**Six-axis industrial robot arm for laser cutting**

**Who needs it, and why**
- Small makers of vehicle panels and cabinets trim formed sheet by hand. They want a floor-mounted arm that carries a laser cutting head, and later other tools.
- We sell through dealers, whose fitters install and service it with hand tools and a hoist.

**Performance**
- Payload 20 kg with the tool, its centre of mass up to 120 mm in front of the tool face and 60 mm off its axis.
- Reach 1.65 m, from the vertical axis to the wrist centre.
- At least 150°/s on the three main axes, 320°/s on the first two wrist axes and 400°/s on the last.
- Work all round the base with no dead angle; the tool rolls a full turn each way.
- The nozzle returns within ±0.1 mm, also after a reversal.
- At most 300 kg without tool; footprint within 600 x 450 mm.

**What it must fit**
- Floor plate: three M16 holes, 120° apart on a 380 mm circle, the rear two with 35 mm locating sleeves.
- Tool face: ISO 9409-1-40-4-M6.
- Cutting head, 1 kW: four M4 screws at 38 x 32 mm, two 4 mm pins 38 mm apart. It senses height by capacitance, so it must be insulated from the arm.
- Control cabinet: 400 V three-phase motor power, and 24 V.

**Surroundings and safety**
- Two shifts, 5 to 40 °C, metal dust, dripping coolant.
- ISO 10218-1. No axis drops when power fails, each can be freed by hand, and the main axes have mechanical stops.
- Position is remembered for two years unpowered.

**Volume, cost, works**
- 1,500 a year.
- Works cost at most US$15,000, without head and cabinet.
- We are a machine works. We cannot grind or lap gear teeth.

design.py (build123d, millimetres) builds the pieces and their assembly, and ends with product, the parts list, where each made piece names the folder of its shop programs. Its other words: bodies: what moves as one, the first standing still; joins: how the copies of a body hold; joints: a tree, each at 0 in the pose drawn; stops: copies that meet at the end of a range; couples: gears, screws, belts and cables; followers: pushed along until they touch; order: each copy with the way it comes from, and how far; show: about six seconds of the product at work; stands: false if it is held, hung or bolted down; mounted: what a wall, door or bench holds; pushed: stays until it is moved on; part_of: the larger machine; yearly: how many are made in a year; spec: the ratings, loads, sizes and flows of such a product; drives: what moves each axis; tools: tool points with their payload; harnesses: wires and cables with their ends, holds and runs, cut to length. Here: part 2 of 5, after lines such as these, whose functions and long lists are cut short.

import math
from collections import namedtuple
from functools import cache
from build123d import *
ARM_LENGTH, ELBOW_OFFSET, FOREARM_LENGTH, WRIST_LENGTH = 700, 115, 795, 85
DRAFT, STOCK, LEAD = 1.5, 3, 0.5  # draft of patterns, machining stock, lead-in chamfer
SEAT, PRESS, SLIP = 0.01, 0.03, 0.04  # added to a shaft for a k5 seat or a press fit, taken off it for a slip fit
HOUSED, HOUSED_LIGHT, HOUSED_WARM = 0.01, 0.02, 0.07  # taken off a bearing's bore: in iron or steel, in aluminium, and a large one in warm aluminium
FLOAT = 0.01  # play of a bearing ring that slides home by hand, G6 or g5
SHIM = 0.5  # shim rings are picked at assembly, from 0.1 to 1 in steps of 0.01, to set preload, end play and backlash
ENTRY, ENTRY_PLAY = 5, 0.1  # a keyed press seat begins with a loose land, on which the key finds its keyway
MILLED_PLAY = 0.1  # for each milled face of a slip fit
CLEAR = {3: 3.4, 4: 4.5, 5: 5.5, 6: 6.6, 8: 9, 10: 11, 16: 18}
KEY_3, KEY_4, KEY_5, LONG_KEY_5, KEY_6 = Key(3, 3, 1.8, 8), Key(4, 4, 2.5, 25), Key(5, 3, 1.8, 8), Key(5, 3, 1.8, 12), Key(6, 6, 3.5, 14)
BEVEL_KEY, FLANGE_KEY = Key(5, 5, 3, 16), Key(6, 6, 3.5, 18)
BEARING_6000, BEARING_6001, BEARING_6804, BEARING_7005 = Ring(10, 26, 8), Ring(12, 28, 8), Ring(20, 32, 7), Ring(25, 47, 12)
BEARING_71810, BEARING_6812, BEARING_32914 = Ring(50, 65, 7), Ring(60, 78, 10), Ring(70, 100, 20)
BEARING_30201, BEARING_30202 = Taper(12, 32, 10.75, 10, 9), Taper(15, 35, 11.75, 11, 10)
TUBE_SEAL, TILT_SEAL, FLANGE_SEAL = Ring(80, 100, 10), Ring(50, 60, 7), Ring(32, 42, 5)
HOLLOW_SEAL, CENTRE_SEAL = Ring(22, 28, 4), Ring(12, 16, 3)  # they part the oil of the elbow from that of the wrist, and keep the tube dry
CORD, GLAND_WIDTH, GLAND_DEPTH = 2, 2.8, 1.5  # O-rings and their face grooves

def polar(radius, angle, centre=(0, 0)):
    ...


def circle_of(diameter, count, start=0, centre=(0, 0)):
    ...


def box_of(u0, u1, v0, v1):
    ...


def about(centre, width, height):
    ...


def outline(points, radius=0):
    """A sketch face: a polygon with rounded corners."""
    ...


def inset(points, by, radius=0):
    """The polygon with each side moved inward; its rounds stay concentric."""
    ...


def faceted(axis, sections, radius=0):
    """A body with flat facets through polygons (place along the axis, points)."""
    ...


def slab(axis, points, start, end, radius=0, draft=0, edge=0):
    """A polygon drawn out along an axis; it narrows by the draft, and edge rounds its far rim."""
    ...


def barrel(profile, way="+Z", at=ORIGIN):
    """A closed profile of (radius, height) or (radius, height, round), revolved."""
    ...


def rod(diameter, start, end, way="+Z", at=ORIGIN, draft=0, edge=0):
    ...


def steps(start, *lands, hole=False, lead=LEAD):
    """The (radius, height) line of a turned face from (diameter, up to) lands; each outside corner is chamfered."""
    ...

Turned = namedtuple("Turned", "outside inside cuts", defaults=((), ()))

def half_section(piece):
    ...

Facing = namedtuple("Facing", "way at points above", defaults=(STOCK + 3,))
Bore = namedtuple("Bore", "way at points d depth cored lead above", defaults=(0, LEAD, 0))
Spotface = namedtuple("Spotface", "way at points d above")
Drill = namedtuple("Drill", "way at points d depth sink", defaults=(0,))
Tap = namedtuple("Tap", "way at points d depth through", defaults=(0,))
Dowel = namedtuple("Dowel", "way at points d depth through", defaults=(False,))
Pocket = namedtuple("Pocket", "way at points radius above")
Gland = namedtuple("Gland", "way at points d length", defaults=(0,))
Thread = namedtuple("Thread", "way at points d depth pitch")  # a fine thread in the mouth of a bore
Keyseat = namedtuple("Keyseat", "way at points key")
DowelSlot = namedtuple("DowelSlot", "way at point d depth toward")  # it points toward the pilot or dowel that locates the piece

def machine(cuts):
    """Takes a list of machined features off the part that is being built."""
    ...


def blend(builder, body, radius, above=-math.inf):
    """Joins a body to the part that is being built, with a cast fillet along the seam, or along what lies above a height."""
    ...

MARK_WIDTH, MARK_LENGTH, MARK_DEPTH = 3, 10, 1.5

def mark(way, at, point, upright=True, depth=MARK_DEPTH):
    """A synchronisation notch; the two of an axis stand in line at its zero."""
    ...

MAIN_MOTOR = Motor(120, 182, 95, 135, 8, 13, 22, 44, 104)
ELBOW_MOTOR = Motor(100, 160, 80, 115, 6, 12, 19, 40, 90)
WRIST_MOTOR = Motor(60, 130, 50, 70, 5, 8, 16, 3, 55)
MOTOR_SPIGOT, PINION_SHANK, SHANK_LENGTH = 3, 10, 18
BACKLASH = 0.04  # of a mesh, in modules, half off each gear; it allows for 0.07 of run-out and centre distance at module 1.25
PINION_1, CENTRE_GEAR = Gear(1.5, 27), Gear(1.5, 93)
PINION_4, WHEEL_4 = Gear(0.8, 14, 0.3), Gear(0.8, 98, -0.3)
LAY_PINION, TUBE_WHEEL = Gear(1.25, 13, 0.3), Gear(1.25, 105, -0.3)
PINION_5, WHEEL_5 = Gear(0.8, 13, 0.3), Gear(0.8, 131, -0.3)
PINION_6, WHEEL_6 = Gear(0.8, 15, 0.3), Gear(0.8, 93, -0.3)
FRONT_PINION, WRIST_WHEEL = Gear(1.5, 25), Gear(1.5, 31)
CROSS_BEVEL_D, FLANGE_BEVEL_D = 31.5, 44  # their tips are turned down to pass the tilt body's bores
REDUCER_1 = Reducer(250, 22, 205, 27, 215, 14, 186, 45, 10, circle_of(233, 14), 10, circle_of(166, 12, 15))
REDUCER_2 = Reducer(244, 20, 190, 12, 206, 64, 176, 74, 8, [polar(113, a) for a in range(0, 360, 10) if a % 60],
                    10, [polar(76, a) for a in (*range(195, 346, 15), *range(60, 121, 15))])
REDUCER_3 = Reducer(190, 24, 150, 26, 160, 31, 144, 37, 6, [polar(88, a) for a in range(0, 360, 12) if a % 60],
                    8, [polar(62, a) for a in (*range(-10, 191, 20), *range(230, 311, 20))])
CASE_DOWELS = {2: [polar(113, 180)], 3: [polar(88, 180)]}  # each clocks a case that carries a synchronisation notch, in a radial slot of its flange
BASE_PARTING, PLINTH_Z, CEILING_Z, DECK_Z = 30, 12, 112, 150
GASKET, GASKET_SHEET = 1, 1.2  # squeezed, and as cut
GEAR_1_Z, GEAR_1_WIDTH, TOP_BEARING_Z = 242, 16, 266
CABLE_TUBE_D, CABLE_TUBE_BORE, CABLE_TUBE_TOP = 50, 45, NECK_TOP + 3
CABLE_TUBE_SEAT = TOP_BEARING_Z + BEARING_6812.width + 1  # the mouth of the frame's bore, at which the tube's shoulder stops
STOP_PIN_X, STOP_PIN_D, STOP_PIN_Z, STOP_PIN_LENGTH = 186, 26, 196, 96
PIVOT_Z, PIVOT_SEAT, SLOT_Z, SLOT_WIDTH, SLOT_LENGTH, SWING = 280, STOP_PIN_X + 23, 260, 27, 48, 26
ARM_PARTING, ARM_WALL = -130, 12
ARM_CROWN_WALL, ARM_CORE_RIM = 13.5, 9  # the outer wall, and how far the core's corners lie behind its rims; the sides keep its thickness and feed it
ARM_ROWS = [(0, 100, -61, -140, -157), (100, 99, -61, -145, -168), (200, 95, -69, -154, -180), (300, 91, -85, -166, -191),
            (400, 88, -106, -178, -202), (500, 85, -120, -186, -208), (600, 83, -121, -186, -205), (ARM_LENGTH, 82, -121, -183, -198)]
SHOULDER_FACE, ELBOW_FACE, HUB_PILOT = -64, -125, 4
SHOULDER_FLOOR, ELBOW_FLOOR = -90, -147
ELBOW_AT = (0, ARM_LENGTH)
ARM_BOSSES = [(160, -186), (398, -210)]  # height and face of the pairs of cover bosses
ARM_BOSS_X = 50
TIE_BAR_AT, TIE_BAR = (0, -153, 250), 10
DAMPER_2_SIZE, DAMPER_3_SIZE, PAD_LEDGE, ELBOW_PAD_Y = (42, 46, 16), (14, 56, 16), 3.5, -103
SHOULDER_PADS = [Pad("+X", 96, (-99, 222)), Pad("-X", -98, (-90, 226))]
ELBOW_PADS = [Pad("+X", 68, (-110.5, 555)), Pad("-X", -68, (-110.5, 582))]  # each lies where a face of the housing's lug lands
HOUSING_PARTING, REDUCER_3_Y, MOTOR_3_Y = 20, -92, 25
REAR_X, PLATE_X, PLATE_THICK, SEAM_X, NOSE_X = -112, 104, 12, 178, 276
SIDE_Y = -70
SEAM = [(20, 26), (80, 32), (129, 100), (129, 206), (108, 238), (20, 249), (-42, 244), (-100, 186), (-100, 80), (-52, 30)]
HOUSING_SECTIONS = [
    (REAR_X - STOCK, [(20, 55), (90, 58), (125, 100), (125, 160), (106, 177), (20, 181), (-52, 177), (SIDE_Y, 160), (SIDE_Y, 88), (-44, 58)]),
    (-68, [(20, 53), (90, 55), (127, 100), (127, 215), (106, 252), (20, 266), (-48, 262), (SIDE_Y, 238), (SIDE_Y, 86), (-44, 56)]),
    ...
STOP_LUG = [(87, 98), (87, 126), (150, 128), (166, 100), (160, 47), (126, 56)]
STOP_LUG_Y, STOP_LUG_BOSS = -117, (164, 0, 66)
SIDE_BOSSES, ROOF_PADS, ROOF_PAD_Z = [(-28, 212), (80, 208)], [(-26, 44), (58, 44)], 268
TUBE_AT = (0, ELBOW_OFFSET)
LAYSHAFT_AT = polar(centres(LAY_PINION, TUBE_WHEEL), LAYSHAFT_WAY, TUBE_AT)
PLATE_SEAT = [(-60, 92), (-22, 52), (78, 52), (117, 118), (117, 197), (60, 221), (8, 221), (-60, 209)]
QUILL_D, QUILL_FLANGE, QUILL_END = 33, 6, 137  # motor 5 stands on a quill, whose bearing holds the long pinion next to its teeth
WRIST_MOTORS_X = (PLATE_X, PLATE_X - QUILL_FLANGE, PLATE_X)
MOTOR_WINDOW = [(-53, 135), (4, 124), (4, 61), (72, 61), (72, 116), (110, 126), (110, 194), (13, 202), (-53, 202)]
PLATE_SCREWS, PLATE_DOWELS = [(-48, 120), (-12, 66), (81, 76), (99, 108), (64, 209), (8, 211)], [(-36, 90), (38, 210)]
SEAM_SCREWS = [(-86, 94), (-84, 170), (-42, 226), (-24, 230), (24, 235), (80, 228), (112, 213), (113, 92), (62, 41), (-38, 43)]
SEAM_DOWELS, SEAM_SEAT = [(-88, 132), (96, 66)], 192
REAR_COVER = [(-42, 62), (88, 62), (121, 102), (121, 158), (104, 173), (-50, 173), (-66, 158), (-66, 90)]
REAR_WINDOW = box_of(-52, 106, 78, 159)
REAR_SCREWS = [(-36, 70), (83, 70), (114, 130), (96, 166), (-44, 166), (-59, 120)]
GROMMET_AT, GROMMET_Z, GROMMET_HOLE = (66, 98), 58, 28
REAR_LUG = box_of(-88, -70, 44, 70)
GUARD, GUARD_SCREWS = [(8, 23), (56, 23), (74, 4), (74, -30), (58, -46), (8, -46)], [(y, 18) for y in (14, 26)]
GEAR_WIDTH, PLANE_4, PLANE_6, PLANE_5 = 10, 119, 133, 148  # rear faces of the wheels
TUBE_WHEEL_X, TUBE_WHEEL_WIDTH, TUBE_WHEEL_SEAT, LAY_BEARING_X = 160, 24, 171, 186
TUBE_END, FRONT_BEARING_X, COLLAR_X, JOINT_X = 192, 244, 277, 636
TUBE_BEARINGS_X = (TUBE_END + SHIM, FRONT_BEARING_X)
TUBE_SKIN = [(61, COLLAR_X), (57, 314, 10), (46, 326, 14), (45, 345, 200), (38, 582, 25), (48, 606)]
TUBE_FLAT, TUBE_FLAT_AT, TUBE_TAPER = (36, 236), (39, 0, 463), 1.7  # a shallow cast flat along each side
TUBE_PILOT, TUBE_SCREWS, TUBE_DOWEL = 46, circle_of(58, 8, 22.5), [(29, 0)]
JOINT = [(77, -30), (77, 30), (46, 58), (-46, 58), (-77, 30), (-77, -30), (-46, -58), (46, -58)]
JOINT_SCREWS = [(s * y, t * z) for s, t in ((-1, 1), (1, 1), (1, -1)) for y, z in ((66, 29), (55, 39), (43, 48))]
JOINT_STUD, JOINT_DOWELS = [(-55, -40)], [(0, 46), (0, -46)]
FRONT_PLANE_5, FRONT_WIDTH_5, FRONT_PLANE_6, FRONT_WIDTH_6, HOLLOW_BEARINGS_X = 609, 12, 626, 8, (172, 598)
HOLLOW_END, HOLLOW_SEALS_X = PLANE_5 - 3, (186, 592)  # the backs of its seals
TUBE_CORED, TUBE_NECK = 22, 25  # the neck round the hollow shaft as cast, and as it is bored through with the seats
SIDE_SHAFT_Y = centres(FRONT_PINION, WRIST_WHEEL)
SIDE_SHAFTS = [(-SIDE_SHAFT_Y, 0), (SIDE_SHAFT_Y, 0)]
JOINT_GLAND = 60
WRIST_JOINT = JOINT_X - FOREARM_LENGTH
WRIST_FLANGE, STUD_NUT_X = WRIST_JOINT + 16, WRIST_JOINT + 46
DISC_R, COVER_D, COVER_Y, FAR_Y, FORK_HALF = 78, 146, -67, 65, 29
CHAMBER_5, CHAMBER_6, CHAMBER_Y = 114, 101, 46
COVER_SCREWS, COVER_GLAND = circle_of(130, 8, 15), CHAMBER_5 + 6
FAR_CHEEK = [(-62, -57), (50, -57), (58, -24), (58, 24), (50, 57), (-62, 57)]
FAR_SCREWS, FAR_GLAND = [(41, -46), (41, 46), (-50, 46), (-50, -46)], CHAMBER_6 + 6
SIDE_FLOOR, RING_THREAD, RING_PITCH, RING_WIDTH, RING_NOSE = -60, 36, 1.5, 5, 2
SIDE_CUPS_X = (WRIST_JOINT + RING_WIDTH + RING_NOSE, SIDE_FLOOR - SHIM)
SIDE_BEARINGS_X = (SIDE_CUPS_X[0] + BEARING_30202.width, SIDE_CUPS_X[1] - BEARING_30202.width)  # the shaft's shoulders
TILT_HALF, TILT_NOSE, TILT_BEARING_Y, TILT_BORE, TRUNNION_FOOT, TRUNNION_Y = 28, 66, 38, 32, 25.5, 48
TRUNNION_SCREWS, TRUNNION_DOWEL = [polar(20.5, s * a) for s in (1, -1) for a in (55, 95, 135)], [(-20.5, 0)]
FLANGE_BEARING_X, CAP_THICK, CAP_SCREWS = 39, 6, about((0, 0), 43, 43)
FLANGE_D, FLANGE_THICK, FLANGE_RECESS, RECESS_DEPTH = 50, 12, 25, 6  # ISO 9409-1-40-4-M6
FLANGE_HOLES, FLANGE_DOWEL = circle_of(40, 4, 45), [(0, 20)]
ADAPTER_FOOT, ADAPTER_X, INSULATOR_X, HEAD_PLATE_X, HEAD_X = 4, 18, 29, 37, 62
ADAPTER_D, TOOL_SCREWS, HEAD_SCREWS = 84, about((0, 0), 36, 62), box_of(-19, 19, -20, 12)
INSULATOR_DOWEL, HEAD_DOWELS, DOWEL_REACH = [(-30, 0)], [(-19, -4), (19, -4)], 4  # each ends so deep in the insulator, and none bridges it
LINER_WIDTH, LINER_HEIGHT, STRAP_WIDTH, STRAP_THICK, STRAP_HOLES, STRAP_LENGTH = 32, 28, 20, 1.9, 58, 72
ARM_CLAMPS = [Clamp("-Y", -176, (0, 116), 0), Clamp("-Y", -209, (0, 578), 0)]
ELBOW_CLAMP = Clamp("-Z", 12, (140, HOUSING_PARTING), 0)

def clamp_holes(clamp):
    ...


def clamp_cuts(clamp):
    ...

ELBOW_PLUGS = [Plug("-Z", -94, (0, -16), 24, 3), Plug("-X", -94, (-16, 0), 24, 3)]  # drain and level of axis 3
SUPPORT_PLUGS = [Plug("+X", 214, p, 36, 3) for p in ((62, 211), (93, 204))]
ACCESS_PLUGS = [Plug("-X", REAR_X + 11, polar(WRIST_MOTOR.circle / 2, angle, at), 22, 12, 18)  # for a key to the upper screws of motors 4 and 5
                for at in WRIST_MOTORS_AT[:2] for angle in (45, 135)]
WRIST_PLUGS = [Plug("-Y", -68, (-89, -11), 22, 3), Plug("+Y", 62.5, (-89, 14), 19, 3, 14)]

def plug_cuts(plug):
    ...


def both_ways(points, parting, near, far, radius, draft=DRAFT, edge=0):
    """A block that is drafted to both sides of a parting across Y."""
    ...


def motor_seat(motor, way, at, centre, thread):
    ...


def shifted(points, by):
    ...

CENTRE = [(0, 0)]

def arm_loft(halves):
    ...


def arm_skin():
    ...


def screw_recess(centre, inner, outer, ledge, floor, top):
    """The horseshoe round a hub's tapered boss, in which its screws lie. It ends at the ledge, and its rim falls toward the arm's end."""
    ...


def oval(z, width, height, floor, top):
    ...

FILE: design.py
@cache
def arm_rooms():
    def inside(width, inner, rim, crown):
        return [(width - ARM_WALL - 1, inner - ARM_WALL, 8), (width - ARM_CROWN_WALL - 1.5, rim + ARM_CORE_RIM, 8), (width * 0.42, crown + ARM_CROWN_WALL, 70)]
    with BuildPart() as room:
        add(arm_loft([(z + {100: -25, 600: 35}.get(z, 0), inside(w, {100: SHOULDER_FLOOR + 8, 600: ELBOW_FLOOR + 8}.get(z, inner), rim + (z in (100, 600)) * 3, crown + (z in (100, 600)) * 3))
                      for z, w, inner, rim, crown in ARM_ROWS[1:-1]]))
        add(oval(68, 104, 46, SHOULDER_FLOOR - 2, -190))
        add(oval(ARM_LENGTH - 52, 104, 46, ELBOW_FLOOR - 2, -230))
        add(slab("Y", box_of(-17, 17, 158, 384), -140, -230, 16, 1))
        add(Pos(TIE_BAR_AT) * slab("Y", about((0, 0), 180, 52), -TIE_BAR / 2, TIE_BAR / 2), mode=Mode.SUBTRACT)  # a cross rib, with two windows for a cable tie
        add([Pos(TIE_BAR_AT) * slab("Y", box_of(s * TIE_BAR / 2, s * 60, -15, 15), -6, 6, 6) for s in (-1, 1)])
    return [room.part, screw_recess(0, 64, 89, 8, SHOULDER_FLOOR - 2, -180), screw_recess(ARM_LENGTH, 52, 73, ARM_LENGTH - 24, ELBOW_FLOOR - 2, -220),
            barrel([(0, -140), (34, -140, 8), (32, -25), (0, -25)], "+Y"), barrel([(0, -184), (20, -184, 8), (18, -90), (0, -90)], "+Y", (0, 0, ARM_LENGTH))]


ARM_CUTS = [
    Bore("+Y", SHOULDER_FACE + STOCK + 1, CENTRE, 216, STOCK + 1, 60, 0, 1),
    Bore("+Y", SHOULDER_FACE, CENTRE, REDUCER_2.carrier_d + MILLED_PLAY, HUB_PILOT, 60),
    Bore("+Y", ELBOW_FACE + STOCK + 2, [ELBOW_AT], 200, STOCK + 2, 32, 0, 2),
    Bore("+Y", ELBOW_FACE, [ELBOW_AT], REDUCER_3.carrier_d + MILLED_PLAY, HUB_PILOT, 32),
    Spotface("-Y", SHOULDER_FLOOR, REDUCER_2.out_holes, 17, 6),
    Drill("-Y", SHOULDER_FLOOR, REDUCER_2.out_holes, CLEAR[10], SHOULDER_FACE - HUB_PILOT - SHOULDER_FLOOR),
    Spotface("-Y", ELBOW_FLOOR, shifted(REDUCER_3.out_holes, ELBOW_AT), 14, 6),
    Drill("-Y", ELBOW_FLOOR, shifted(REDUCER_3.out_holes, ELBOW_AT), CLEAR[8], ELBOW_FACE - HUB_PILOT - ELBOW_FLOOR),
    *(Tap("-Y", face, [(-ARM_BOSS_X, z), (ARM_BOSS_X, z)], 6, 10) for z, face in ARM_BOSSES),
    *(cut for clamp in ARM_CLAMPS for cut in clamp_cuts(clamp)),
    Pocket("+Y", ARM_PARTING - 7, about((SHOULDER_PADS[1].at - PAD_LEDGE - 8, SHOULDER_PADS[1].point[1]), 20, 76), 9, 70),  # takes off the gate
    mark("+Y", SHOULDER_FACE, (98, 0), False, 4),
    mark("+Y", ELBOW_FACE, (-80, ARM_LENGTH), False, 4),
    *(cut for pads, size, above in ((SHOULDER_PADS, DAMPER_2_SIZE, 47), (ELBOW_PADS, DAMPER_3_SIZE, 17)) for way, x, (y, z) in pads for cut in (
        Pocket("+Y", y - size[0] / 2 - 0.2, about((x + math.copysign(10, x), z), 20, size[1] + 28), 9, above),  # its ledge keeps the damper from turning
        Tap(way, x, [(y, z)], 5, 9)))]


def make_lower_arm():
    with BuildPart() as arm:
        add(arm_skin())
        add(arm_rooms(), mode=Mode.SUBTRACT)
        machine(ARM_CUTS)
    return arm.part


# ================================================================ elbow housing
def creased(points, radius):
    """A housing section: rounded everywhere but on the parting line."""
    return [(y, z, 0 if y == HOUSING_PARTING else radius) for y, z in points]


@cache
def housing_skin():
    with BuildPart() as skin:
        add(faceted("X", [(x, creased(points, 7)) for x, points in HOUSING_SECTIONS]))
        add(barrel([(0, REDUCER_3_Y - STOCK), (95, REDUCER_3_Y - STOCK), (97, HOUSING_PARTING), (80, MOTOR_3_Y + STOCK), (0, MOTOR_3_Y + STOCK)], "+Y"))
        blend(skin, slab("Y", inset(STOP_LUG, -2), -40, STOP_LUG_Y, 8, DRAFT, 2), 6)
        add(rod(16, 90, -STOP_LUG_Y - 3, "-Y", STOP_LUG_BOSS, DRAFT, 3))
        add(slab("Y", inset(STOP_LUG, 8), STOP_LUG_Y - 1, -93, 7, 5, 3), mode=Mode.SUBTRACT)
        blend(skin, [rod(24, 60, 3 - SIDE_Y, "-Y", (x, 0, z), 12, 1) for x, z in SIDE_BOSSES], 2.5)
        for x, _ in ROOF_PADS:
            add(both_ways([(x - 24, 236), (x + 24, 236), (x + 16, ROOF_PAD_Z + 3), (x - 16, ROOF_PAD_Z + 3)], HOUSING_PARTING, 8, 72, 4, DRAFT, 2))
        add(both_ways(box_of(ELBOW_CLAMP.point[0] - 38, SEAM_X + STOCK - 0.5, ELBOW_CLAMP.at - 3, 40), HOUSING_PARTING, HOUSING_PARTING - 12, HOUSING_PARTING + 12, 3))
        add(slab("Y", box_of(GROMMET_AT[0] - 12, GROMMET_AT[0] + 26, GROMMET_Z - 4, 100), HOUSING_PARTING, 117, 6, 1, 3))
        add(slab("Y", REAR_LUG, HOUSING_PARTING, SIDE_Y + 8, 4, 1, 2))
    return skin.part


@cache
def housing_rooms():
    with BuildPart() as room:
        rear, top, middle = (points for _, points in HOUSING_SECTIONS[:3])
        add(faceted("X", [(REAR_X + 15, inset(rear, 7)), (-64, inset(top, 7)), (PLATE_X - 16, inset(middle, 7))], 0))
        add(slab("X", REAR_WINDOW, REAR_X - 20, REAR_X + 17, 24))
        add(slab("X", MOTOR_WINDOW, PLATE_X - 20, PLATE_X + 5, 4))
        add(slab("X", inset(PLATE_SEAT, -1.5, 9), PLATE_X + 2, SEAM_X + 20))
        add([*(rod(22, SIDE_Y, SIDE_Y + 17, "+Y", (x, 0, z), 8) for x, z in SIDE_BOSSES),  # bosses that keep the tapped holes blind
             *(rod(22, ROOF_PAD_Z, ROOF_PAD_Z - 24, at=(x, y, 0), draft=8) for x, y in ROOF_PADS[:1])], mode=Mode.SUBTRACT)
    gear_room = barrel([(0, -120), (71, -120), (72, -68), (56, -68), (40, -50), (36, 2), (24, 2), (23, 60), (0, 60)], "+Y")
    sump = rod(144, -68, 2, "+Y", edge=10) & slab("Y", box_of(-80, 80, -80, 48), -80, 10)
    return [room.part, gear_room.fuse(sump)]


# The pilots of reducer and motor are finished in one clamping.
HOUSING_SEATS = [Bore("-Y", REDUCER_3_Y, CENTRE, REDUCER_3.spigot_d, REDUCER_3.spigot + 1, 100), motor_seat(ELBOW_MOTOR, "+Y", MOTOR_3_Y, (0, 0), 15)[0]]
HOUSING_CUTS = [
    Facing("+X", SEAM_X, box_of(-104, 133, 6, 254)),
    Tap("+X", SEAM_X, GUARD_SCREWS, 4, 7),
    Pocket("+X", PLATE_X, PLATE_SEAT, 9, 3),
    Bore("+X", SEAM_X, [TUBE_AT], 138, SEAM_X - TUBE_WHEEL_X + 3, 100, 0),
    Tap("+X", PLATE_X, PLATE_SCREWS, 5, 11),
    Dowel("+X", PLATE_X, PLATE_DOWELS, 6, 8),
    Tap("+X", SEAM_X, SEAM_SCREWS, 8, 19),
    Dowel("+X", SEAM_X, SEAM_DOWELS, 6, 8),
    Facing("-X", REAR_X, box_of(-74, 130, 50, 192)),
    Tap("-X", REAR_X, REAR_SCREWS, 5, 8.5),
    *(cut for plug in ACCESS_PLUGS for cut in plug_cuts(plug)),
    Bore("-Y", REDUCER_3_Y - STOCK, CENTRE, 200, STOCK, 140, 0),
    HOUSING_SEATS[0],
    Dowel("-Y", REDUCER_3_Y, CASE_DOWELS[3], 6, 8),
    Tap("-Y", REDUCER_3_Y, REDUCER_3.case_holes, 6, 18),
    Tap("-Y", SIDE_Y - 3, SIDE_BOSSES, 8, 11),
    Pocket("+Y", MOTOR_3_Y, box_of(-60, 60, -92, 52), 9, STOCK + 1),
    *motor_seat(ELBOW_MOTOR, "+Y", MOTOR_3_Y, (0, 0), 15),
    Pocket("-Z", ELBOW_CLAMP.at, about(ELBOW_CLAMP.point, STRAP_LENGTH + 12, STRAP_WIDTH + 14), 9, STOCK + 0.5),
    Tap("-Z", ELBOW_CLAMP.at, clamp_holes(ELBOW_CLAMP), 5, 10),
    *(cut for plug in ELBOW_PLUGS for cut in plug_cuts(plug)),
    Spotface("-Z", GROMMET_Z, [GROMMET_AT], 38, 26),
    Spotface("-Z", GROMMET_Z + 42, [GROMMET_AT], GROMMET_HOLE, 42),
    *(Facing("+Z", ROOF_PAD_Z, about(p, 44, 76)) for p in ROOF_PADS),
    Tap("+Z", ROOF_PAD_Z, ROOF_PADS, 8, 10)]


def make_elbow_housing():
    with BuildPart() as housing:
        add(housing_skin())
        add(housing_rooms(), mode=Mode.SUBTRACT)
        machine(HOUSING_CUTS)
    return housing.part


REAR_FACE, REAR_RIM = REAR_X - GASKET, REAR_X - GASKET - 6


@cache
def rear_cover_skin():
    with BuildPart() as cover:
        add(slab("X", REAR_COVER, REAR_FACE + 2, REAR_RIM - 1, 8, 3, 1.5))
        blend(cover, slab("X", REAR_WINDOW, REAR_RIM, REAR_RIM - 18, 24, 20, 7), 2)
    return cover.part


def rear_cover_room():
    return slab("X", inset(REAR_WINDOW, 2, 24), REAR_FACE + 2, REAR_RIM - 13, draft=20, edge=3)


REAR_COVER_CUTS = [Facing("+X", REAR_FACE, box_of(-70, 125, 58, 177)), Spotface("-X", REAR_RIM, REAR_SCREWS, 10, 2), Drill("-X", REAR_RIM, REAR_SCREWS, CLEAR[5], 6)]


def make_rear_cover():
    with BuildPart() as cover:
        add(rear_cover_skin())
        add(rear_cover_room(), mode=Mode.SUBTRACT)
        machine(REAR_COVER_CUTS)
    return cover.part


# ================================================================ forearm support
SUPPORT_FRONT = 212


@cache
def support_skin():
    brow = [(20, 46), (62, 52), (108, 112), (116, 198), (100, 216), (20, 220), (-26, 214), (-72, 166), (-72, 88), (-36, 48)]
    with BuildPart() as skin:
        add(faceted("X", [(SEAM_X - STOCK, SEAM), (SEAM_X + 10, [p[:2] for p in inset(SEAM, 0.5)]), (SUPPORT_FRONT, brow)], 7))
        blend(skin, barrel([(0, SEAM_X), (86, SEAM_X), (84, 204, 30), (63, NOSE_X), (62, NOSE_X + STOCK), (0, NOSE_X + STOCK)], "+X", (0, *TUBE_AT)), 6)
        for angle in (45, 90, 135):  # flat-backed ribs from the gear case to the nose
            add(Pos(0, *TUBE_AT) * Rot(angle - 90, 0, 0) * faceted("X", [(200, box_of(-24, 24, 40, 98)), (NOSE_X - 3, box_of(-11, 11, 44, 63))], 4))
        add([rod(22, SEAM_X + 10, plug.at + 1, "+X", (0, *plug.point), 4, 1.5) for plug in SUPPORT_PLUGS])
        for y, z in SEAM_SCREWS:  # open pockets for the screw heads
            outward = math.degrees(math.atan2(z - 140, y - 15))
            add(Pos(0, y, z) * Rot(outward, 0, 0) * slab("X", box_of(-9.5, 40, -9.5, 9.5), SEAM_SEAT + 1.5, NOSE_X, 9, -3), mode=Mode.SUBTRACT)
    return skin.part


@cache
def support_room():
    return barrel([(0, 145), (45, 145), (46, SEAM_X - STOCK), (43, NOSE_X + 35), (0, NOSE_X + 35)], "+X", (0, *TUBE_AT))


SUPPORT_SEATS = [  # finished in one clamping
    Bore("-X", LAY_BEARING_X, [TUBE_AT], BEARING_32914.outside - HOUSED_WARM, TUBE_BEARINGS_X[0] + BEARING_32914.width - LAY_BEARING_X, 86),
    Bore("+X", NOSE_X, [TUBE_AT], BEARING_32914.outside - HOUSED_WARM, NOSE_X - FRONT_BEARING_X, 86)]
SUPPORT_CUTS = [
    Facing("-X", SEAM_X, box_of(-104, 133, 22, 254)),
    Bore("-X", SEAM_X, [TUBE_AT], 138, LAY_BEARING_X - SEAM_X, 88, 0),
    SUPPORT_SEATS[0],
    Bore("-X", SEAM_X, [LAYSHAFT_AT], BEARING_6001.outside - HOUSED_LIGHT, LAY_BEARING_X + BEARING_6001.width + SHIM - SEAM_X),
    Spotface("-X", LAY_BEARING_X + BEARING_6001.width + SHIM + 1, [LAYSHAFT_AT], 20, 1),
    Dowel("-X", SEAM_X, SEAM_DOWELS[:1], 6, 9),
    DowelSlot("-X", SEAM_X, SEAM_DOWELS[1], 6, 9, SEAM_DOWELS[0]),
    Facing("+X", NOSE_X, about(TUBE_AT, 130, 130)),
    SUPPORT_SEATS[1],
    Spotface("+X", SEAM_SEAT, SEAM_SCREWS, 15, 2),
    Drill("+X", SEAM_SEAT, SEAM_SCREWS, CLEAR[8], SEAM_SEAT - SEAM_X),
    *(cut for plug in SUPPORT_PLUGS for cut in plug_cuts(plug))]
SUPPORT_JIG_CUTS = [Bore("+Z", ELBOW_OFFSET + 65, [(NOSE_X - 4, 0)], MARK_WIDTH, 3, lead=0)]  # the mark of axis 4


def make_forearm_support():
    with BuildPart() as support:
        add(support_skin())
        add(support_room(), mode=Mode.SUBTRACT)
        machine([*SUPPORT_CUTS, *SUPPORT_JIG_CUTS])
    return support.part


# ================================================================ forearm tube, drawn along z
def joint_block(axis, start, end, parting, flare=0):
    """The eight-sided flange between tube and wrist. All its faces lean away from the parting, which lies across its first (0) or second (1) coordinate."""
    ridged = list(JOINT)
    for k in (7, 3) if parting == 0 else (5, 1):  # a ridge on the parting line
        ridged.insert(k, (*((JOINT[k][i] + JOINT[k - 1][i]) / 2 * (1.026 if flare else 1.015) for i in (0, 1)), 0))
    plan = [(0, start), (100, start + 2.2), (100, end - 2.2), (0, end), (-100, end - 2.2), (-100, start + 2.2)]
    neck = [(u * 0.86, v * (0.61 if r else 0.6), *r) for u, v, *r in ridged]
    block = faceted(axis, [(start - 1, neck), (start + flare, ridged), (end + 1, ridged)], 8) if flare else slab(axis, ridged, start - 1, end + 1, 8)
    return block & slab("Y", plan if axis == "Z" else [p[::-1] for p in plan], -100, 100)


TUBE_JOURNAL = steps(TUBE_END, (BEARING_32914.bore + PRESS, FRONT_BEARING_X + BEARING_32914.width), (TUBE_SEAL.bore, COLLAR_X), (130, COLLAR_X + 2))[:-4]


@cache
def tube_skin():
    with BuildPart() as skin:
        with BuildSketch(Plane.YZ):
            add(outline([(0, TUBE_END - 4), (38, TUBE_END - 3), (38, 258), (43, 261), (43, COLLAR_X - 3), (61, COLLAR_X - 2), *TUBE_SKIN, (0, TUBE_SKIN[-1][1])]))
        revolve(axis=Axis.Z)
        blend(skin, joint_block("Z", 594, JOINT_X + 4, 0, 18), 8)
        with PolarLocations(0, 2):
            add(Pos(TUBE_FLAT_AT) * Rot(0, -TUBE_TAPER, 0) * slab("X", about((0, 0), *TUBE_FLAT), 0, 5, 10, -20), mode=Mode.SUBTRACT)
    return skin.part


@cache
def tube_room():
    return barrel([(0, 139), (20, 140), (20, 216), (26, 226), (26, 278), (43, 292), (43, 306), (33, 324), (27, 575), (TUBE_CORED / 2, 588), (TUBE_CORED / 2, 680), (0, 681)])

TUBE_CUTS = [
    Facing("+Z", JOINT_X, about((0, 0), 160, 124)),
    Bore("+Z", JOINT_X, SIDE_SHAFTS, 53, JOINT_X - FRONT_PLANE_5 + 2, 0, 0),
    Spotface("+Z", FRONT_PLANE_5 - 2, CENTRE, 46, JOINT_X - FRONT_PLANE_5 + 2),
    Bore("+Z", FRONT_PLANE_5 - 2, SIDE_SHAFTS, 22, 3, lead=0),
    Bore("+Z", FRONT_PLANE_5 - 2, CENTRE, BEARING_6804.outside + FLOAT, FRONT_PLANE_5 - 2 - HOLLOW_BEARINGS_X[1] + SHIM, TUBE_CORED),
    Bore("+Z", HOLLOW_BEARINGS_X[1] - SHIM, CENTRE, HOLLOW_SEAL.outside, HOLLOW_BEARINGS_X[1] - SHIM - HOLLOW_SEALS_X[1], TUBE_CORED, 0.3),
    Bore("+Z", HOLLOW_SEALS_X[1], CENTRE, TUBE_NECK, 9, TUBE_CORED, 0),
    Gland("+Z", JOINT_X, CENTRE, JOINT_GLAND, 2 * SIDE_SHAFT_Y),
    Tap("+Z", JOINT_X, JOINT_SCREWS + JOINT_STUD, 6, 16),
    Dowel("+Z", JOINT_X, JOINT_DOWELS, 6, 8),
    Tap("-Z", TUBE_END, TUBE_SCREWS, 6, 16),
    Dowel("-Z", TUBE_END, TUBE_DOWEL, 6, 8)]
TUBE_MOUTH = Bore("-Z", TUBE_END, CENTRE, TUBE_PILOT, 5)
TUBE_JIG_CUTS = [Tap("+Y", 59.5, [(-12, JOINT_X - 9)], 5, 7), Bore("+Y", TUBE_SKIN[0][0], [(0, COLLAR_X + 4)], MARK_WIDTH, 3, lead=0)]  # the second is the mark of axis 4


def make_forearm_tube():
    with BuildPart() as tube:
        add(tube_skin())
        add(tube_room(), mode=Mode.SUBTRACT)
        with BuildSketch(Plane.YZ):  # the turned journal
            add(outline([(0, TUBE_END), *TUBE_JOURNAL, (70, COLLAR_X), (70, TUBE_END - 10), (0, TUBE_END - 10)]))
        revolve(axis=Axis.Z, mode=Mode.SUBTRACT)
        machine([TUBE_MOUTH, *TUBE_CUTS, *TUBE_JIG_CUTS])
    return tube.part


# ================================================================ wrist
def wrist_section(top, bottom, near, far):
    return [(-26, top), (-63, near), (-63 - near / 40, 0, 0), (-63, -near), (-26, -bottom), (26, -bottom), (63, -far), (63 + far / 40, 0, 0), (63, far), (26, top)]


def over_and_under(points, below, above, radius, edge=0):
    """A block that is drafted to both sides of the wrist's parting."""
    return slab("Z", points, 0, below, radius, DRAFT, edge).fuse(slab("Z", points, 0, above, radius, DRAFT, edge))


@cache
def wrist_skin():
    with BuildPart() as skin:
        add(joint_block("X", WRIST_JOINT - 4, WRIST_FLANGE + 2, 1))
        add(faceted("X", [(WRIST_FLANGE - 4, wrist_section(50, 52, 13, 13)), (-100, wrist_section(53, 58, 18, 18)), (-24, wrist_section(60, 66, 50, 40))], 6))
        add(barrel([(0, 20), (64, 22), (DISC_R, 52, 8), (DISC_R, 72, 3), (0, 74)], "-Y"))
        add(slab("Y", FAR_CHEEK, 24, FAR_Y + 5, 10) & over_and_under(box_of(-63.5, 57, 25, FAR_Y + 3.5), -60, 60, 0))
        add(over_and_under(box_of(WRIST_FLANGE - 4, -50, -67, -20), -33, 10, 4, 2))
        add(over_and_under(box_of(-100, -50, -70, -20), -34, 11, 4, 2))
        add(slab("Z", box_of(WRIST_FLANGE - 4, STUD_NUT_X + 2, -64, -20), 0, -50, 5, DRAFT, 3))
    return skin.part


def fork_gap():
    """The room in which the tilt body swings; its throat is a vee at the ends of the range."""
    tip = -(TILT_HALF + 1.5) / math.sin(math.radians(60))
    return slab("Y", [(tip, 0), polar(100, 120, (tip, 0)), (100, 87), (100, -87), polar(100, -120, (tip, 0))], -FORK_HALF - 0.5, FORK_HALF + 0.5)


@cache
def wrist_room():
    near, far = CHAMBER_5 / 2 - STOCK, CHAMBER_6 / 2 - STOCK
    with BuildPart() as room:
        add(barrel([(0, -95), (near - 1, -95), (near, -CHAMBER_Y - 2), (27, -CHAMBER_Y - 2), (27, CHAMBER_Y + 2), (far, CHAMBER_Y + 2), (far - 1, 90), (0, 90)], "+Y"))
        add(fork_gap())
        add(slab("X", about((0, 0), 38, 64), WRIST_FLANGE + 6, -20, 10, edge=6))  # lightening pocket
    return room.part


WRIST_SEATS = [Bore(way, s * CHAMBER_Y, CENTRE, BEARING_71810.outside - HOUSED, CHAMBER_Y - TILT_BEARING_Y, 52) for way, s in (("+Y", 1), ("-Y", -1))]  # finished in one clamping
WRIST_CUTS = [
    Facing("+Y", FAR_Y, about((0, 0), 132, 124)),
    Tap("+Y", FAR_Y, FAR_SCREWS, 4, 8),
    Gland("+Y", FAR_Y, CENTRE, FAR_GLAND),
    Bore("-Y", COVER_Y - 5, CENTRE, COVER_D + 1, 5, CHAMBER_5 - 10, 0, 1),
    Tap("-Y", COVER_Y, COVER_SCREWS, 4, 9),
    Gland("-Y", COVER_Y, CENTRE, COVER_GLAND),
    *(cut for way, s, face, d in (("+Y", 1, FAR_Y, CHAMBER_6), ("-Y", -1, COVER_Y, CHAMBER_5)) for cut in (
        Bore(way, face, CENTRE, d, abs(face) - CHAMBER_Y, 52),
        WRIST_SEATS[s < 0],
        Bore(way, s * TILT_BEARING_Y, CENTRE, TILT_SEAL.outside, TILT_BEARING_Y - FORK_HALF, 52))),
    Facing("-X", WRIST_JOINT, about((0, 0), 160, 124)),
    Bore("-X", WRIST_JOINT, SIDE_SHAFTS, BEARING_30202.outside + FLOAT, SIDE_FLOOR - WRIST_JOINT, lead=0.8),
    Spotface("-X", -43, SIDE_SHAFTS, 28, 17),
    Spotface("-X", -40.5, SIDE_SHAFTS[1:], 25, 2.5),
    Thread("-X", WRIST_JOINT, SIDE_SHAFTS, RING_THREAD, RING_WIDTH + RING_NOSE, RING_PITCH),
    Bore("-X", WRIST_JOINT, CENTRE, BEARING_6000.outside + FLOAT, BEARING_6000.width + 1 + SHIM),
    Spotface("-X", WRIST_JOINT + BEARING_6000.width + 2 + SHIM, CENTRE, 20, 1),
    Dowel("-X", WRIST_JOINT, JOINT_DOWELS[:1], 6, 9),
    DowelSlot("-X", WRIST_JOINT, JOINT_DOWELS[1], 6, 9, JOINT_DOWELS[0]),
    Drill("-X", WRIST_JOINT, JOINT_SCREWS, CLEAR[6], 19),
    Drill("-X", WRIST_JOINT, JOINT_STUD, CLEAR[6], 50),
    *(Pocket("+Y" if y > 0 else "-Y", y - math.copysign(6, y), box_of(x, x + 15, z - 11, z + 11), 5.1, min(84, 124 - abs(z)) - abs(y))  # seats for the screw heads
      for x, screws in ((WRIST_FLANGE, JOINT_SCREWS), (STUD_NUT_X, JOINT_STUD)) for y, z in screws),
    *(cut for plug in WRIST_PLUGS for cut in plug_cuts(plug))]
WRIST_JIG_CUTS = [Bore("+X", 57, [(FORK_HALF + 4, 0)], MARK_WIDTH, 3, lead=0)]  # the mark of axis 5


def make_wrist_housing():
    with BuildPart() as wrist:
        add(wrist_skin())
        add(wrist_room(), mode=Mode.SUBTRACT)
        machine(WRIST_CUTS + WRIST_JIG_CUTS)
    return wrist.part


@cache
def tilt_casting():
    return both_ways([(-TILT_HALF, -TILT_HALF, 27), (TILT_NOSE + STOCK, -TILT_HALF, 3), (TILT_NOSE + STOCK, TILT_HALF, 3), (-TILT_HALF, TILT_HALF, 27)],
                     0, -TILT_HALF - 2, TILT_HALF + 2, 0, 1.2)


TILT_SEATS = [Bore(way, s * TILT_HALF, CENTRE, BEARING_71810.bore, TILT_HALF - TRUNNION_FOOT, lead=0.3) for way, s in (("+Y", 1), ("-Y", -1))]  # finished in one clamping
TILT_CUTS = [
    *(cut for way, s in (("+Y", 1), ("-Y", -1)) for cut in (
        Facing(way, s * TILT_HALF, box_of(-TILT_HALF - 2, TILT_NOSE + 5, -TILT_HALF - 2, TILT_HALF + 2), STOCK),
        TILT_SEATS[s < 0],
        Tap(way, s * TRUNNION_FOOT, TRUNNION_SCREWS, 5, 9),
        Dowel(way, s * TRUNNION_FOOT, TRUNNION_DOWEL, 5, 8))),
    Bore("+Y", TRUNNION_FOOT, CENTRE, TILT_BORE, 2 * TRUNNION_FOOT + 0.5, lead=0),
    Facing("+X", TILT_NOSE, about((0, 0), 64, 64), STOCK + 1),
    Bore("+X", TILT_NOSE, CENTRE, BEARING_7005.outside + FLOAT, TILT_NOSE - FLANGE_BEARING_X + SHIM),
    Spotface("+X", 8, CENTRE, FLANGE_BEVEL_D + 0.6, FLANGE_BEARING_X - SHIM - 8),
    mark("+Y", TILT_HALF, (TILT_NOSE - 7, 0), False, 1),
    Tap("+X", TILT_NOSE, CAP_SCREWS, 4, 8)]


def make_tilt_body():
    with BuildPart() as body:
        add(tilt_casting())
        machine(TILT_CUTS)
    return body.part


COVER_RIM, COVER_BOSS, COVER_SPIGOT = 5, 8, 2.5
COVER_FACE = [(52, COVER_RIM, 1), (49, 2, 1), (32, 5.5, 60), (17, 6.5), (16, COVER_BOSS, 0.5), (0, COVER_BOSS)]
COVER_BACK = steps(-COVER_SPIGOT, (CHAMBER_5 - 2 * MILLED_PLAY, 0), (COVER_D, COVER_RIM))  # spigot, back and rim are machined
COVER_CUTS = [Drill("+Z", COVER_RIM, COVER_SCREWS, CLEAR[4], COVER_RIM, 9.2), Tap("+Z", COVER_BOSS, CENTRE, 5, 5)]


def make_wrist_cover():
    with BuildPart() as cover:
        with BuildSketch(Plane.XZ):
            add(outline([(0, -COVER_SPIGOT), *COVER_BACK, *COVER_FACE]))
        revolve(axis=Axis.Z)
        machine(COVER_CUTS)
    return cover.part


# ================================================================ turned pieces, drawn along z
def turned(piece):
    with BuildPart() as part:
        with BuildSketch(Plane.XZ):
            add(half_section(piece))
        revolve(axis=Axis.Z)
        machine(piece.cuts)
    return part.part


def keyseat(d, key, *heights):
    return Keyseat("+X", d / 2, [(0, z) for z in heights], key)


Circlip = namedtuple("Circlip", "groove thick rim")  # DIN 471
CIRCLIPS = {12: Circlip(11.5, 1, 2), 14: Circlip(13.4, 1, 2.2), 20: Circlip(19, 1.2, 2.3), 65: Circlip(62, 2.5, 5)}


def groove(d, start):
    """The lands of a shaft up to the end of a circlip groove."""
    clip = CIRCLIPS[round(d)]
    return (d, start), (clip.groove, start + clip.thick + 0.1)


PLATE_FRONT = PLATE_X + PLATE_THICK
LAY_BEARINGS_X, CENTRE_BEARINGS_X = (PLATE_FRONT - BEARING_6001.width, LAY_BEARING_X), (PLATE_FRONT - BEARING_6000.width, JOINT_X + 1)
HOLLOW_D, HOLLOW_BORE, CENTRE_D, SIDE_D, PINION_D = 22.225, 14.225, 12.7, 25.4, 14.287  # stock tube and bar
HOLLOW_SHAFT = Turned(
    steps(HOLLOW_END, *groove(20 + SEAT, PLANE_5 - 1.3), (20 + SEAT, HOLLOW_BEARINGS_X[0] + BEARING_6804.width), (HOLLOW_SEAL.bore, HOLLOW_SEALS_X[0] + 3),
          (HOLLOW_D, HOLLOW_SEALS_X[1] - 3), (HOLLOW_SEAL.bore, HOLLOW_BEARINGS_X[1]),
          *groove(20 + SEAT, FRONT_PLANE_5 + FRONT_WIDTH_5), (20 + SEAT, FRONT_PLANE_5 + FRONT_WIDTH_5 + 3), lead=0.4),
    steps(HOLLOW_END, (CENTRE_SEAL.outside, HOLLOW_END + CENTRE_SEAL.width), (HOLLOW_BORE, FRONT_PLANE_5 + FRONT_WIDTH_5 + 3), hole=True, lead=0.3),
    [keyseat(20, LONG_KEY_5, PLANE_5 + 10, FRONT_PLANE_5 + 2.5)])
CENTRE_SHAFT = Turned(
    steps(PLATE_FRONT - BEARING_6000.width, (10 + SEAT, PLANE_6 + GEAR_WIDTH), (CENTRE_SEAL.bore, HOLLOW_END + 6), (CENTRE_D, FRONT_PLANE_6),
          (10 + SEAT, JOINT_X + 1 + BEARING_6000.width), lead=0.3),
    cuts=[keyseat(10, KEY_3, PLANE_6 + 3, FRONT_PLANE_6 + 5.5)])
# The bevel pinions are cut on their shanks. Those of the side shafts carry the front bearings, and are keyed and pressed into the shafts' ends.
SIDE_WHEEL_X, SIDE_WHEEL_BORE, SIDE_HUB, SIDE_KEY_X = FRONT_PLANE_5 - FOREARM_LENGTH, 12, 31, -170
BEVEL_BACK, SOCKET_D, SOCKET_FLOOR = -SIDE_BEARINGS_X[1] - BEARING_30202.cone, BEARING_30202.bore + SEAT - PRESS, SIDE_BEARINGS_X[1] - 26
BEVEL_END = -SOCKET_FLOOR - 5  # the keyway ends there too, with room for its chips
BEVEL_KEY_AT = BEVEL_END - 1 - BEVEL_KEY.length / 2
SIDE_SHAFT = Turned(
    steps(SIDE_WHEEL_X - 3, *groove(SIDE_WHEEL_BORE + SEAT, SIDE_WHEEL_X - 1.1), (SIDE_WHEEL_BORE + SEAT, SIDE_WHEEL_X + SIDE_HUB),
          (BEARING_30202.bore + SEAT, SIDE_BEARINGS_X[0]), (SIDE_D, SIDE_BEARINGS_X[1])),
    [(0, SIDE_WHEEL_X - 3), (0, SOCKET_FLOOR), (SOCKET_D / 2, SOCKET_FLOOR), (SOCKET_D / 2, SIDE_BEARINGS_X[1] - LEAD), (SOCKET_D / 2 + LEAD, SIDE_BEARINGS_X[1])],
    [keyseat(SIDE_WHEEL_BORE, KEY_4, SIDE_KEY_X)])
PRELOAD_RING = Turned(  # a pin spanner sets it to the bearings' running torque, and thread locker keeps it there
    steps(WRIST_JOINT, (RING_THREAD, WRIST_JOINT + RING_WIDTH), (34, SIDE_CUPS_X[0])), steps(WRIST_JOINT, (23, WRIST_JOINT + RING_WIDTH), (28, SIDE_CUPS_X[0]), hole=True),
    [Bore("-Z", WRIST_JOINT, circle_of(29, 4), 3, 3, lead=0)])
# The cross shaft runs in two taper roller bearings, back to back; the near one takes 3.7 kN at 40 Nm and bears 9 kN at rest.
# The cups lie on the trunnion's ground web. The ground spacer and a shim between the cones set the preload.
CROSS_BEARINGS_Y, CROWN_6_BACK = (25, TRUNNION_Y + BEARING_30201.width - BEARING_30201.cup), 60  # the backs of the cones
WEB_BORE, WEB_Y = 26, (CROSS_BEARINGS_Y[0] + BEARING_30201.width, CROSS_BEARINGS_Y[1] - BEARING_30201.width)
CUP_SEAT = BEARING_30201.outside - 2 * HOUSED  # N6
SPACER_Y = (CROSS_BEARINGS_Y[0] + BEARING_30201.cone, CROSS_BEARINGS_Y[1] - BEARING_30201.cone - SHIM)
CROSS_SPACER = Turned(steps(SPACER_Y[0], (16.5, SPACER_Y[1]), lead=0.3), steps(SPACER_Y[0], (BEARING_30201.bore + 0.1, SPACER_Y[1]), hole=True, lead=0.3))
TRUNNION = Turned(
    steps(TRUNNION_FOOT, (BEARING_71810.bore - FLOAT, TILT_HALF + 1), (BEARING_71810.bore + SEAT, TILT_BEARING_Y + BEARING_71810.width + SHIM), (54, TRUNNION_Y)),
    steps(TRUNNION_FOOT, (CUP_SEAT, WEB_Y[0]), (WEB_BORE, WEB_Y[1]), (CUP_SEAT, TRUNNION_Y), hole=True),
    [Drill("+Z", TRUNNION_Y, TRUNNION_SCREWS, CLEAR[5], TRUNNION_Y - TRUNNION_FOOT), Dowel("+Z", TRUNNION_Y, TRUNNION_DOWEL, 5, TRUNNION_Y - TRUNNION_FOOT, True)])
# The flange's bevel gear is pressed on: the fit alone holds over 60 Nm, and the key backs it up.
FLANGE_END, FLANGE_SEAT, FLANGE_SHOULDER = 18.5, 20, FLANGE_BEARING_X + 2 * BEARING_7005.width
FLANGE_BEARINGS_X, CAP_X = (FLANGE_BEARING_X, FLANGE_BEARING_X + BEARING_7005.width), FLANGE_SHOULDER + SHIM
TOOL_FLANGE = Turned(
    steps(FLANGE_END, (FLANGE_SEAT - ENTRY_PLAY, FLANGE_END + ENTRY), (FLANGE_SEAT + PRESS, FLANGE_BEARING_X + 0.5), (BEARING_7005.bore + SEAT, FLANGE_SHOULDER),
          (FLANGE_SEAL.bore, WRIST_LENGTH - FLANGE_THICK), (FLANGE_D, WRIST_LENGTH)),
    [(0, FLANGE_END), (0, WRIST_LENGTH - RECESS_DEPTH), (FLANGE_RECESS / 2, WRIST_LENGTH - RECESS_DEPTH), (FLANGE_RECESS / 2, WRIST_LENGTH - LEAD),
     (FLANGE_RECESS / 2 + LEAD, WRIST_LENGTH)],
    [Tap("+Z", WRIST_LENGTH, FLANGE_HOLES, 6, FLANGE_THICK, FLANGE_THICK), Dowel("+Z", WRIST_LENGTH, FLANGE_DOWEL, 6, 7),
     Tap("-Z", FLANGE_END, CENTRE, 6, 15), keyseat(FLANGE_SEAT, FLANGE_KEY, FLANGE_END + 1 + FLANGE_KEY.length / 2), mark("+X", FLANGE_D / 2, (0, WRIST_LENGTH - FLANGE_THICK), depth=1)])
CABLE_TUBE_Z = CEILING_Z - REDUCER_1.flange - REDUCER_1.body
TUBE_RING_Z, TUBE_RING_D = CABLE_TUBE_Z + 8, CABLE_TUBE_D + 1 - 2 * GLAND_DEPTH
CABLE_TUBE = Turned(
    steps(CABLE_TUBE_Z, (CABLE_TUBE_D, TUBE_RING_Z - GLAND_WIDTH / 2), (TUBE_RING_D, TUBE_RING_Z + GLAND_WIDTH / 2), (CABLE_TUBE_D, TUBE_RING_Z + 4),
          (CABLE_TUBE_D + 0.8, CABLE_TUBE_SEAT), (CABLE_TUBE_D + 3 * PRESS, CABLE_TUBE_TOP), lead=0.3),
    steps(CABLE_TUBE_Z, (CABLE_TUBE_BORE, CABLE_TUBE_TOP), hole=True, lead=1.2))
STOP_PIN = Turned(steps(0, (STOP_PIN_D, STOP_PIN_LENGTH), lead=2), cuts=[Drill("+X", STOP_PIN_D / 2, [(0, PIVOT_Z - STOP_PIN_Z)], 10.2, STOP_PIN_D)])
ADAPTER_NECK, ADAPTER_DISC = 29, 12
ADAPTER = Turned(
    steps(-4, (FLANGE_RECESS - SLIP, 0), (FLANGE_D + 1, ADAPTER_FOOT), (ADAPTER_NECK, ADAPTER_DISC), (ADAPTER_D, ADAPTER_X), (FLANGE_RECESS - SLIP, ADAPTER_X + 4)),
    cuts=[Drill("+Z", ADAPTER_X, FLANGE_HOLES, 11, ADAPTER_X - ADAPTER_DISC), Drill("-Z", 0, FLANGE_HOLES, CLEAR[6], ADAPTER_FOOT),
          Dowel("-Z", 0, FLANGE_DOWEL, 6, ADAPTER_FOOT, True), Tap("+Z", ADAPTER_X, TOOL_SCREWS, 5, ADAPTER_X - ADAPTER_DISC, ADAPTER_X - ADAPTER_DISC),
          Dowel("+Z", ADAPTER_X, INSULATOR_DOWEL, 4, ADAPTER_X - ADAPTER_DISC, True)])
INSULATOR = Turned(steps(ADAPTER_X, (ADAPTER_D + 3, INSULATOR_X)), steps(ADAPTER_X, (FLANGE_RECESS, INSULATOR_X), hole=True),
                   [Drill("+Z", INSULATOR_X, TOOL_SCREWS, CLEAR[5], INSULATOR_X - ADAPTER_X), Dowel("+Z", INSULATOR_X, INSULATOR_DOWEL + HEAD_DOWELS[:1], 4, INSULATOR_X - ADAPTER_X, True),
                    DowelSlot("+Z", INSULATOR_X, HEAD_DOWELS[1], 4, DOWEL_REACH + 1, HEAD_DOWELS[0])])


def make_hollow_shaft():
    return turned(HOLLOW_SHAFT)


def make_centre_shaft():
    return turned(CENTRE_SHAFT)


def make_side_shaft():
    with BuildPart() as shaft:
        add(turned(SIDE_SHAFT))
        add(keyway(SOCKET_D, BEVEL_KEY, -BEVEL_END, SIDE_BEARINGS_X[1]), mode=Mode.SUBTRACT)
    return shaft.part


def make_preload_ring():
    return turned(PRELOAD_RING)


def make_cross_spacer():
    return turned(CROSS_SPACER)


def make_trunnion():
    return turned(TRUNNION)


def make_tool_flange():
    return turned(TOOL_FLANGE)


def make_cable_tube():
    return turned(CABLE_TUBE)


def make_stop_pin():
    return turned(STOP_PIN)


def make_adapter():
    return turned(ADAPTER)


def make_insulator():
    return turned(INSULATOR)


# ================================================================ spur gears
def tip_d(gear):
    return gear.module * (gear.teeth + 2 + 2 * gear.shift)


def root_d(gear):
    return gear.module * (gear.teeth - 2.5 + 2 * gear.shift)


def half_tooth(gear, radius, teeth=None):
    """Half of the angle that a 20 degree involute tooth spans at a radius, in degrees."""
    teeth, pressure = teeth or gear.teeth, math.radians(20)
    pitch_r = gear.module * teeth / 2
    here = math.acos(min(pitch_r * math.cos(pressure) / radius, 1))
    thick = gear.module * (math.pi / 2 + 2 * gear.shift * math.tan(pressure) - BACKLASH / 2)
    return math.degrees(thick / (2 * pitch_r) + math.tan(pressure) - pressure - math.tan(here) + here)


def tooth_gaps(gear):
    """A sketch face: all that lies round the teeth. The first tooth points along +x."""
    root, tip = root_d(gear) / 2, tip_d(gear) / 2 + 0.05
    foot = max(root, gear.module * gear.teeth / 2 * math.cos(math.radians(20)))
    radii, pitch, edges = (foot, foot * 0.6 + tip * 0.4, tip), 360 / gear.teeth, []
    for k in range(gear.teeth):
        up, down = ([polar(r, k * pitch + s * half_tooth(gear, r)) for r in (root, *radii)] for s in (-1, 1))
        edges += [Edge.make_three_point_arc(*up[1:]), Edge.make_line(up[3], down[3]), Edge.make_three_point_arc(*down[:0:-1]),
                  Edge.make_line(down[0], polar(root, (k + 1) * pitch - half_tooth(gear, root)))]
        if foot > root:
            edges += [Edge.make_line(*up[:2]), Edge.make_line(*down[:2])]
    return Face(Wire.make_circle(tip + 1), [Wire(edges)])


def keyway_top(d, key):
    return d / 2 + key.height - key.sunk + 0.15


def keyway(d, key, start, end):
    return slab("Z", box_of(0, keyway_top(d, key), -key.width / 2, key.width / 2), start, end)


Wheel = namedtuple("Wheel", "gear start width blank key", defaults=(None,))


def spur(wheel):
    with BuildPart() as part:
        add(turned(wheel.blank))
        with BuildSketch(Plane.XY.offset(wheel.start)):
            add(tooth_gaps(wheel.gear))
        extrude(amount=wheel.width, mode=Mode.SUBTRACT)
        if wheel.key:
            add(keyway(2 * wheel.blank.inside[1][0], wheel.key, wheel.blank.inside[0][1], wheel.blank.inside[-1][1]), mode=Mode.SUBTRACT)
    return part.part


def keyed_wheel(gear, bore, key, width=GEAR_WIDTH, before=(), after=()):
    """A wheel whose teeth start at z = 0; before and after are its hubs, as (diameter, length)."""
    z = start = -sum(length for _, length in before)
    lands = [(d, z := z + length) for d, length in (*before, (tip_d(gear), width), *after)]
    return Wheel(gear, 0, width, Turned(steps(start, *lands, lead=0.3), steps(start, (bore, z), hole=True, lead=0.3)), key)


SHANK_KEY_Z = WRIST_MOTOR.reach - SHANK_LENGTH / 2  # from the motor's face
QUILL_BEARING_X = QUILL_END - BEARING_6001.width - 1


def motor_pinion(gear, plane, face, journal=()):
    """A pinion whose keyed shank is pressed into the rotor, against an anvil under the rotor's far end; the neck lets the hob run out."""
    start, width, shoulder = plane - 0.5, GEAR_WIDTH + 1, face + WRIST_MOTOR.reach
    blank = steps(shoulder - SHANK_LENGTH, (PINION_SHANK + 2 * SEAT, shoulder), *journal, (PINION_D, plane - 10), (round(root_d(gear) - 0.2, 1), start), (tip_d(gear), start + width), lead=0.3)
    return Wheel(gear, start, width, Turned(blank, cuts=[keyseat(PINION_SHANK, KEY_3, face + SHANK_KEY_Z)]))


WHEELS = {
    "pinion_1": keyed_wheel(PINION_1, MAIN_MOTOR.shaft, KEY_6, GEAR_1_WIDTH + 2, after=[(32, 6)]),
    "centre_gear": keyed_wheel(CENTRE_GEAR, 65, KEY_6, GEAR_1_WIDTH),
    "pinion_4": motor_pinion(PINION_4, PLANE_4, WRIST_MOTORS_X[0]),
    "pinion_5": motor_pinion(PINION_5, PLANE_5, WRIST_MOTORS_X[1], [(11.8, QUILL_BEARING_X), (BEARING_6001.bore + SEAT, QUILL_BEARING_X + BEARING_6001.width)]),
    "pinion_6": motor_pinion(PINION_6, PLANE_6, WRIST_MOTORS_X[2]),
    "wheel_4": keyed_wheel(WHEEL_4, 14, KEY_5),
    "wheel_5": keyed_wheel(WHEEL_5, 20, LONG_KEY_5, after=[(28, HOLLOW_BEARINGS_X[0] - PLANE_5 - GEAR_WIDTH - 1), (24.6, 1)]),
    "wheel_6": keyed_wheel(WHEEL_6, 10, KEY_3, before=[(15.6, 1), (20, PLANE_6 - PLATE_FRONT - 1)]),
    "front_pinion_5": keyed_wheel(FRONT_PINION, 20, LONG_KEY_5, FRONT_WIDTH_5, before=[(24.6, 1), (28, 3)]),
    "front_pinion_6": keyed_wheel(FRONT_PINION, 10, KEY_3, FRONT_WIDTH_6, after=[(15.6, 3)]),
    "wrist_wheel_5": keyed_wheel(WRIST_WHEEL, SIDE_WHEEL_BORE, KEY_4, FRONT_WIDTH_5, after=[(22, SIDE_HUB - FRONT_WIDTH_5)]),
    "wrist_wheel_6": keyed_wheel(WRIST_WHEEL, SIDE_WHEEL_BORE, KEY_4, FRONT_WIDTH_6, before=[(22, FRONT_PLANE_6 - FRONT_PLANE_5)],
                                 after=[(22, FRONT_PLANE_5 + SIDE_HUB - FRONT_PLANE_6 - FRONT_WIDTH_6)]),
    "layshaft": Wheel(LAY_PINION, TUBE_WHEEL_X - 1, TUBE_WHEEL_WIDTH + 1.5, Turned(
        steps(PLATE_FRONT - BEARING_6001.width, (12 + SEAT, PLATE_FRONT), *groove(14 + PRESS, PLANE_4 - 1.1), (14 + PRESS, PLANE_4 + GEAR_WIDTH), (17, TUBE_WHEEL_X - 16),
              (13.6, TUBE_WHEEL_X - 1), (tip_d(LAY_PINION), TUBE_WHEEL_X + TUBE_WHEEL_WIDTH + 0.5), (13.6, LAY_BEARING_X), (12 - FLOAT, LAY_BEARING_X + BEARING_6001.width), lead=0.3),
        cuts=[keyseat(14, KEY_5, PLANE_4 + GEAR_WIDTH / 2)])),
    "tube_wheel": Wheel(TUBE_WHEEL, TUBE_WHEEL_X, TUBE_WHEEL_WIDTH, Turned(
        steps(TUBE_WHEEL_X, (tip_d(TUBE_WHEEL), TUBE_WHEEL_X + TUBE_WHEEL_WIDTH), (79, TUBE_END), (TUBE_PILOT - SLIP, TUBE_END + 4)),
        steps(TUBE_WHEEL_X, (BEARING_6804.outside + FLOAT, HOLLOW_BEARINGS_X[0] + BEARING_6804.width), (HOLLOW_SEAL.outside, HOLLOW_SEALS_X[0]), (25, TUBE_END + 4), hole=True),
        [Spotface("-Z", TUBE_WHEEL_SEAT, TUBE_SCREWS, 11, TUBE_WHEEL_SEAT - TUBE_WHEEL_X), Drill("-Z", TUBE_WHEEL_SEAT, TUBE_SCREWS, CLEAR[6], TUBE_END - TUBE_WHEEL_SEAT),
         Dowel("+Z", TUBE_END, TUBE_DOWEL, 6, 9)]))}


def make_pinion_1():
    return spur(WHEELS["pinion_1"])


def make_centre_gear():
    return spur(WHEELS["centre_gear"])


def make_pinion_4():
    return spur(WHEELS["pinion_4"])


def make_pinion_5():
    return spur(WHEELS["pinion_5"])


def make_pinion_6():
    return spur(WHEELS["pinion_6"])


def make_wheel_4():
    return spur(WHEELS["wheel_4"])


def make_wheel_5():
    return spur(WHEELS["wheel_5"])


def make_wheel_6():
    return spur(WHEELS["wheel_6"])


def make_front_pinion_5():
    return spur(WHEELS["front_pinion_5"])


def make_front_pinion_6():
    return spur(WHEELS["front_pinion_6"])


def make_wrist_wheel_5():
    return spur(WHEELS["wrist_wheel_5"])


def make_wrist_wheel_6():
    return spur(WHEELS["wrist_wheel_6"])


def make_layshaft():
    return spur(WHEELS["layshaft"])


def make_tube_wheel():
    return spur(WHEELS["tube_wheel"])


# ================================================================ milled plates
MOTOR_PLATE = inset(PLATE_SEAT, 1, 9)
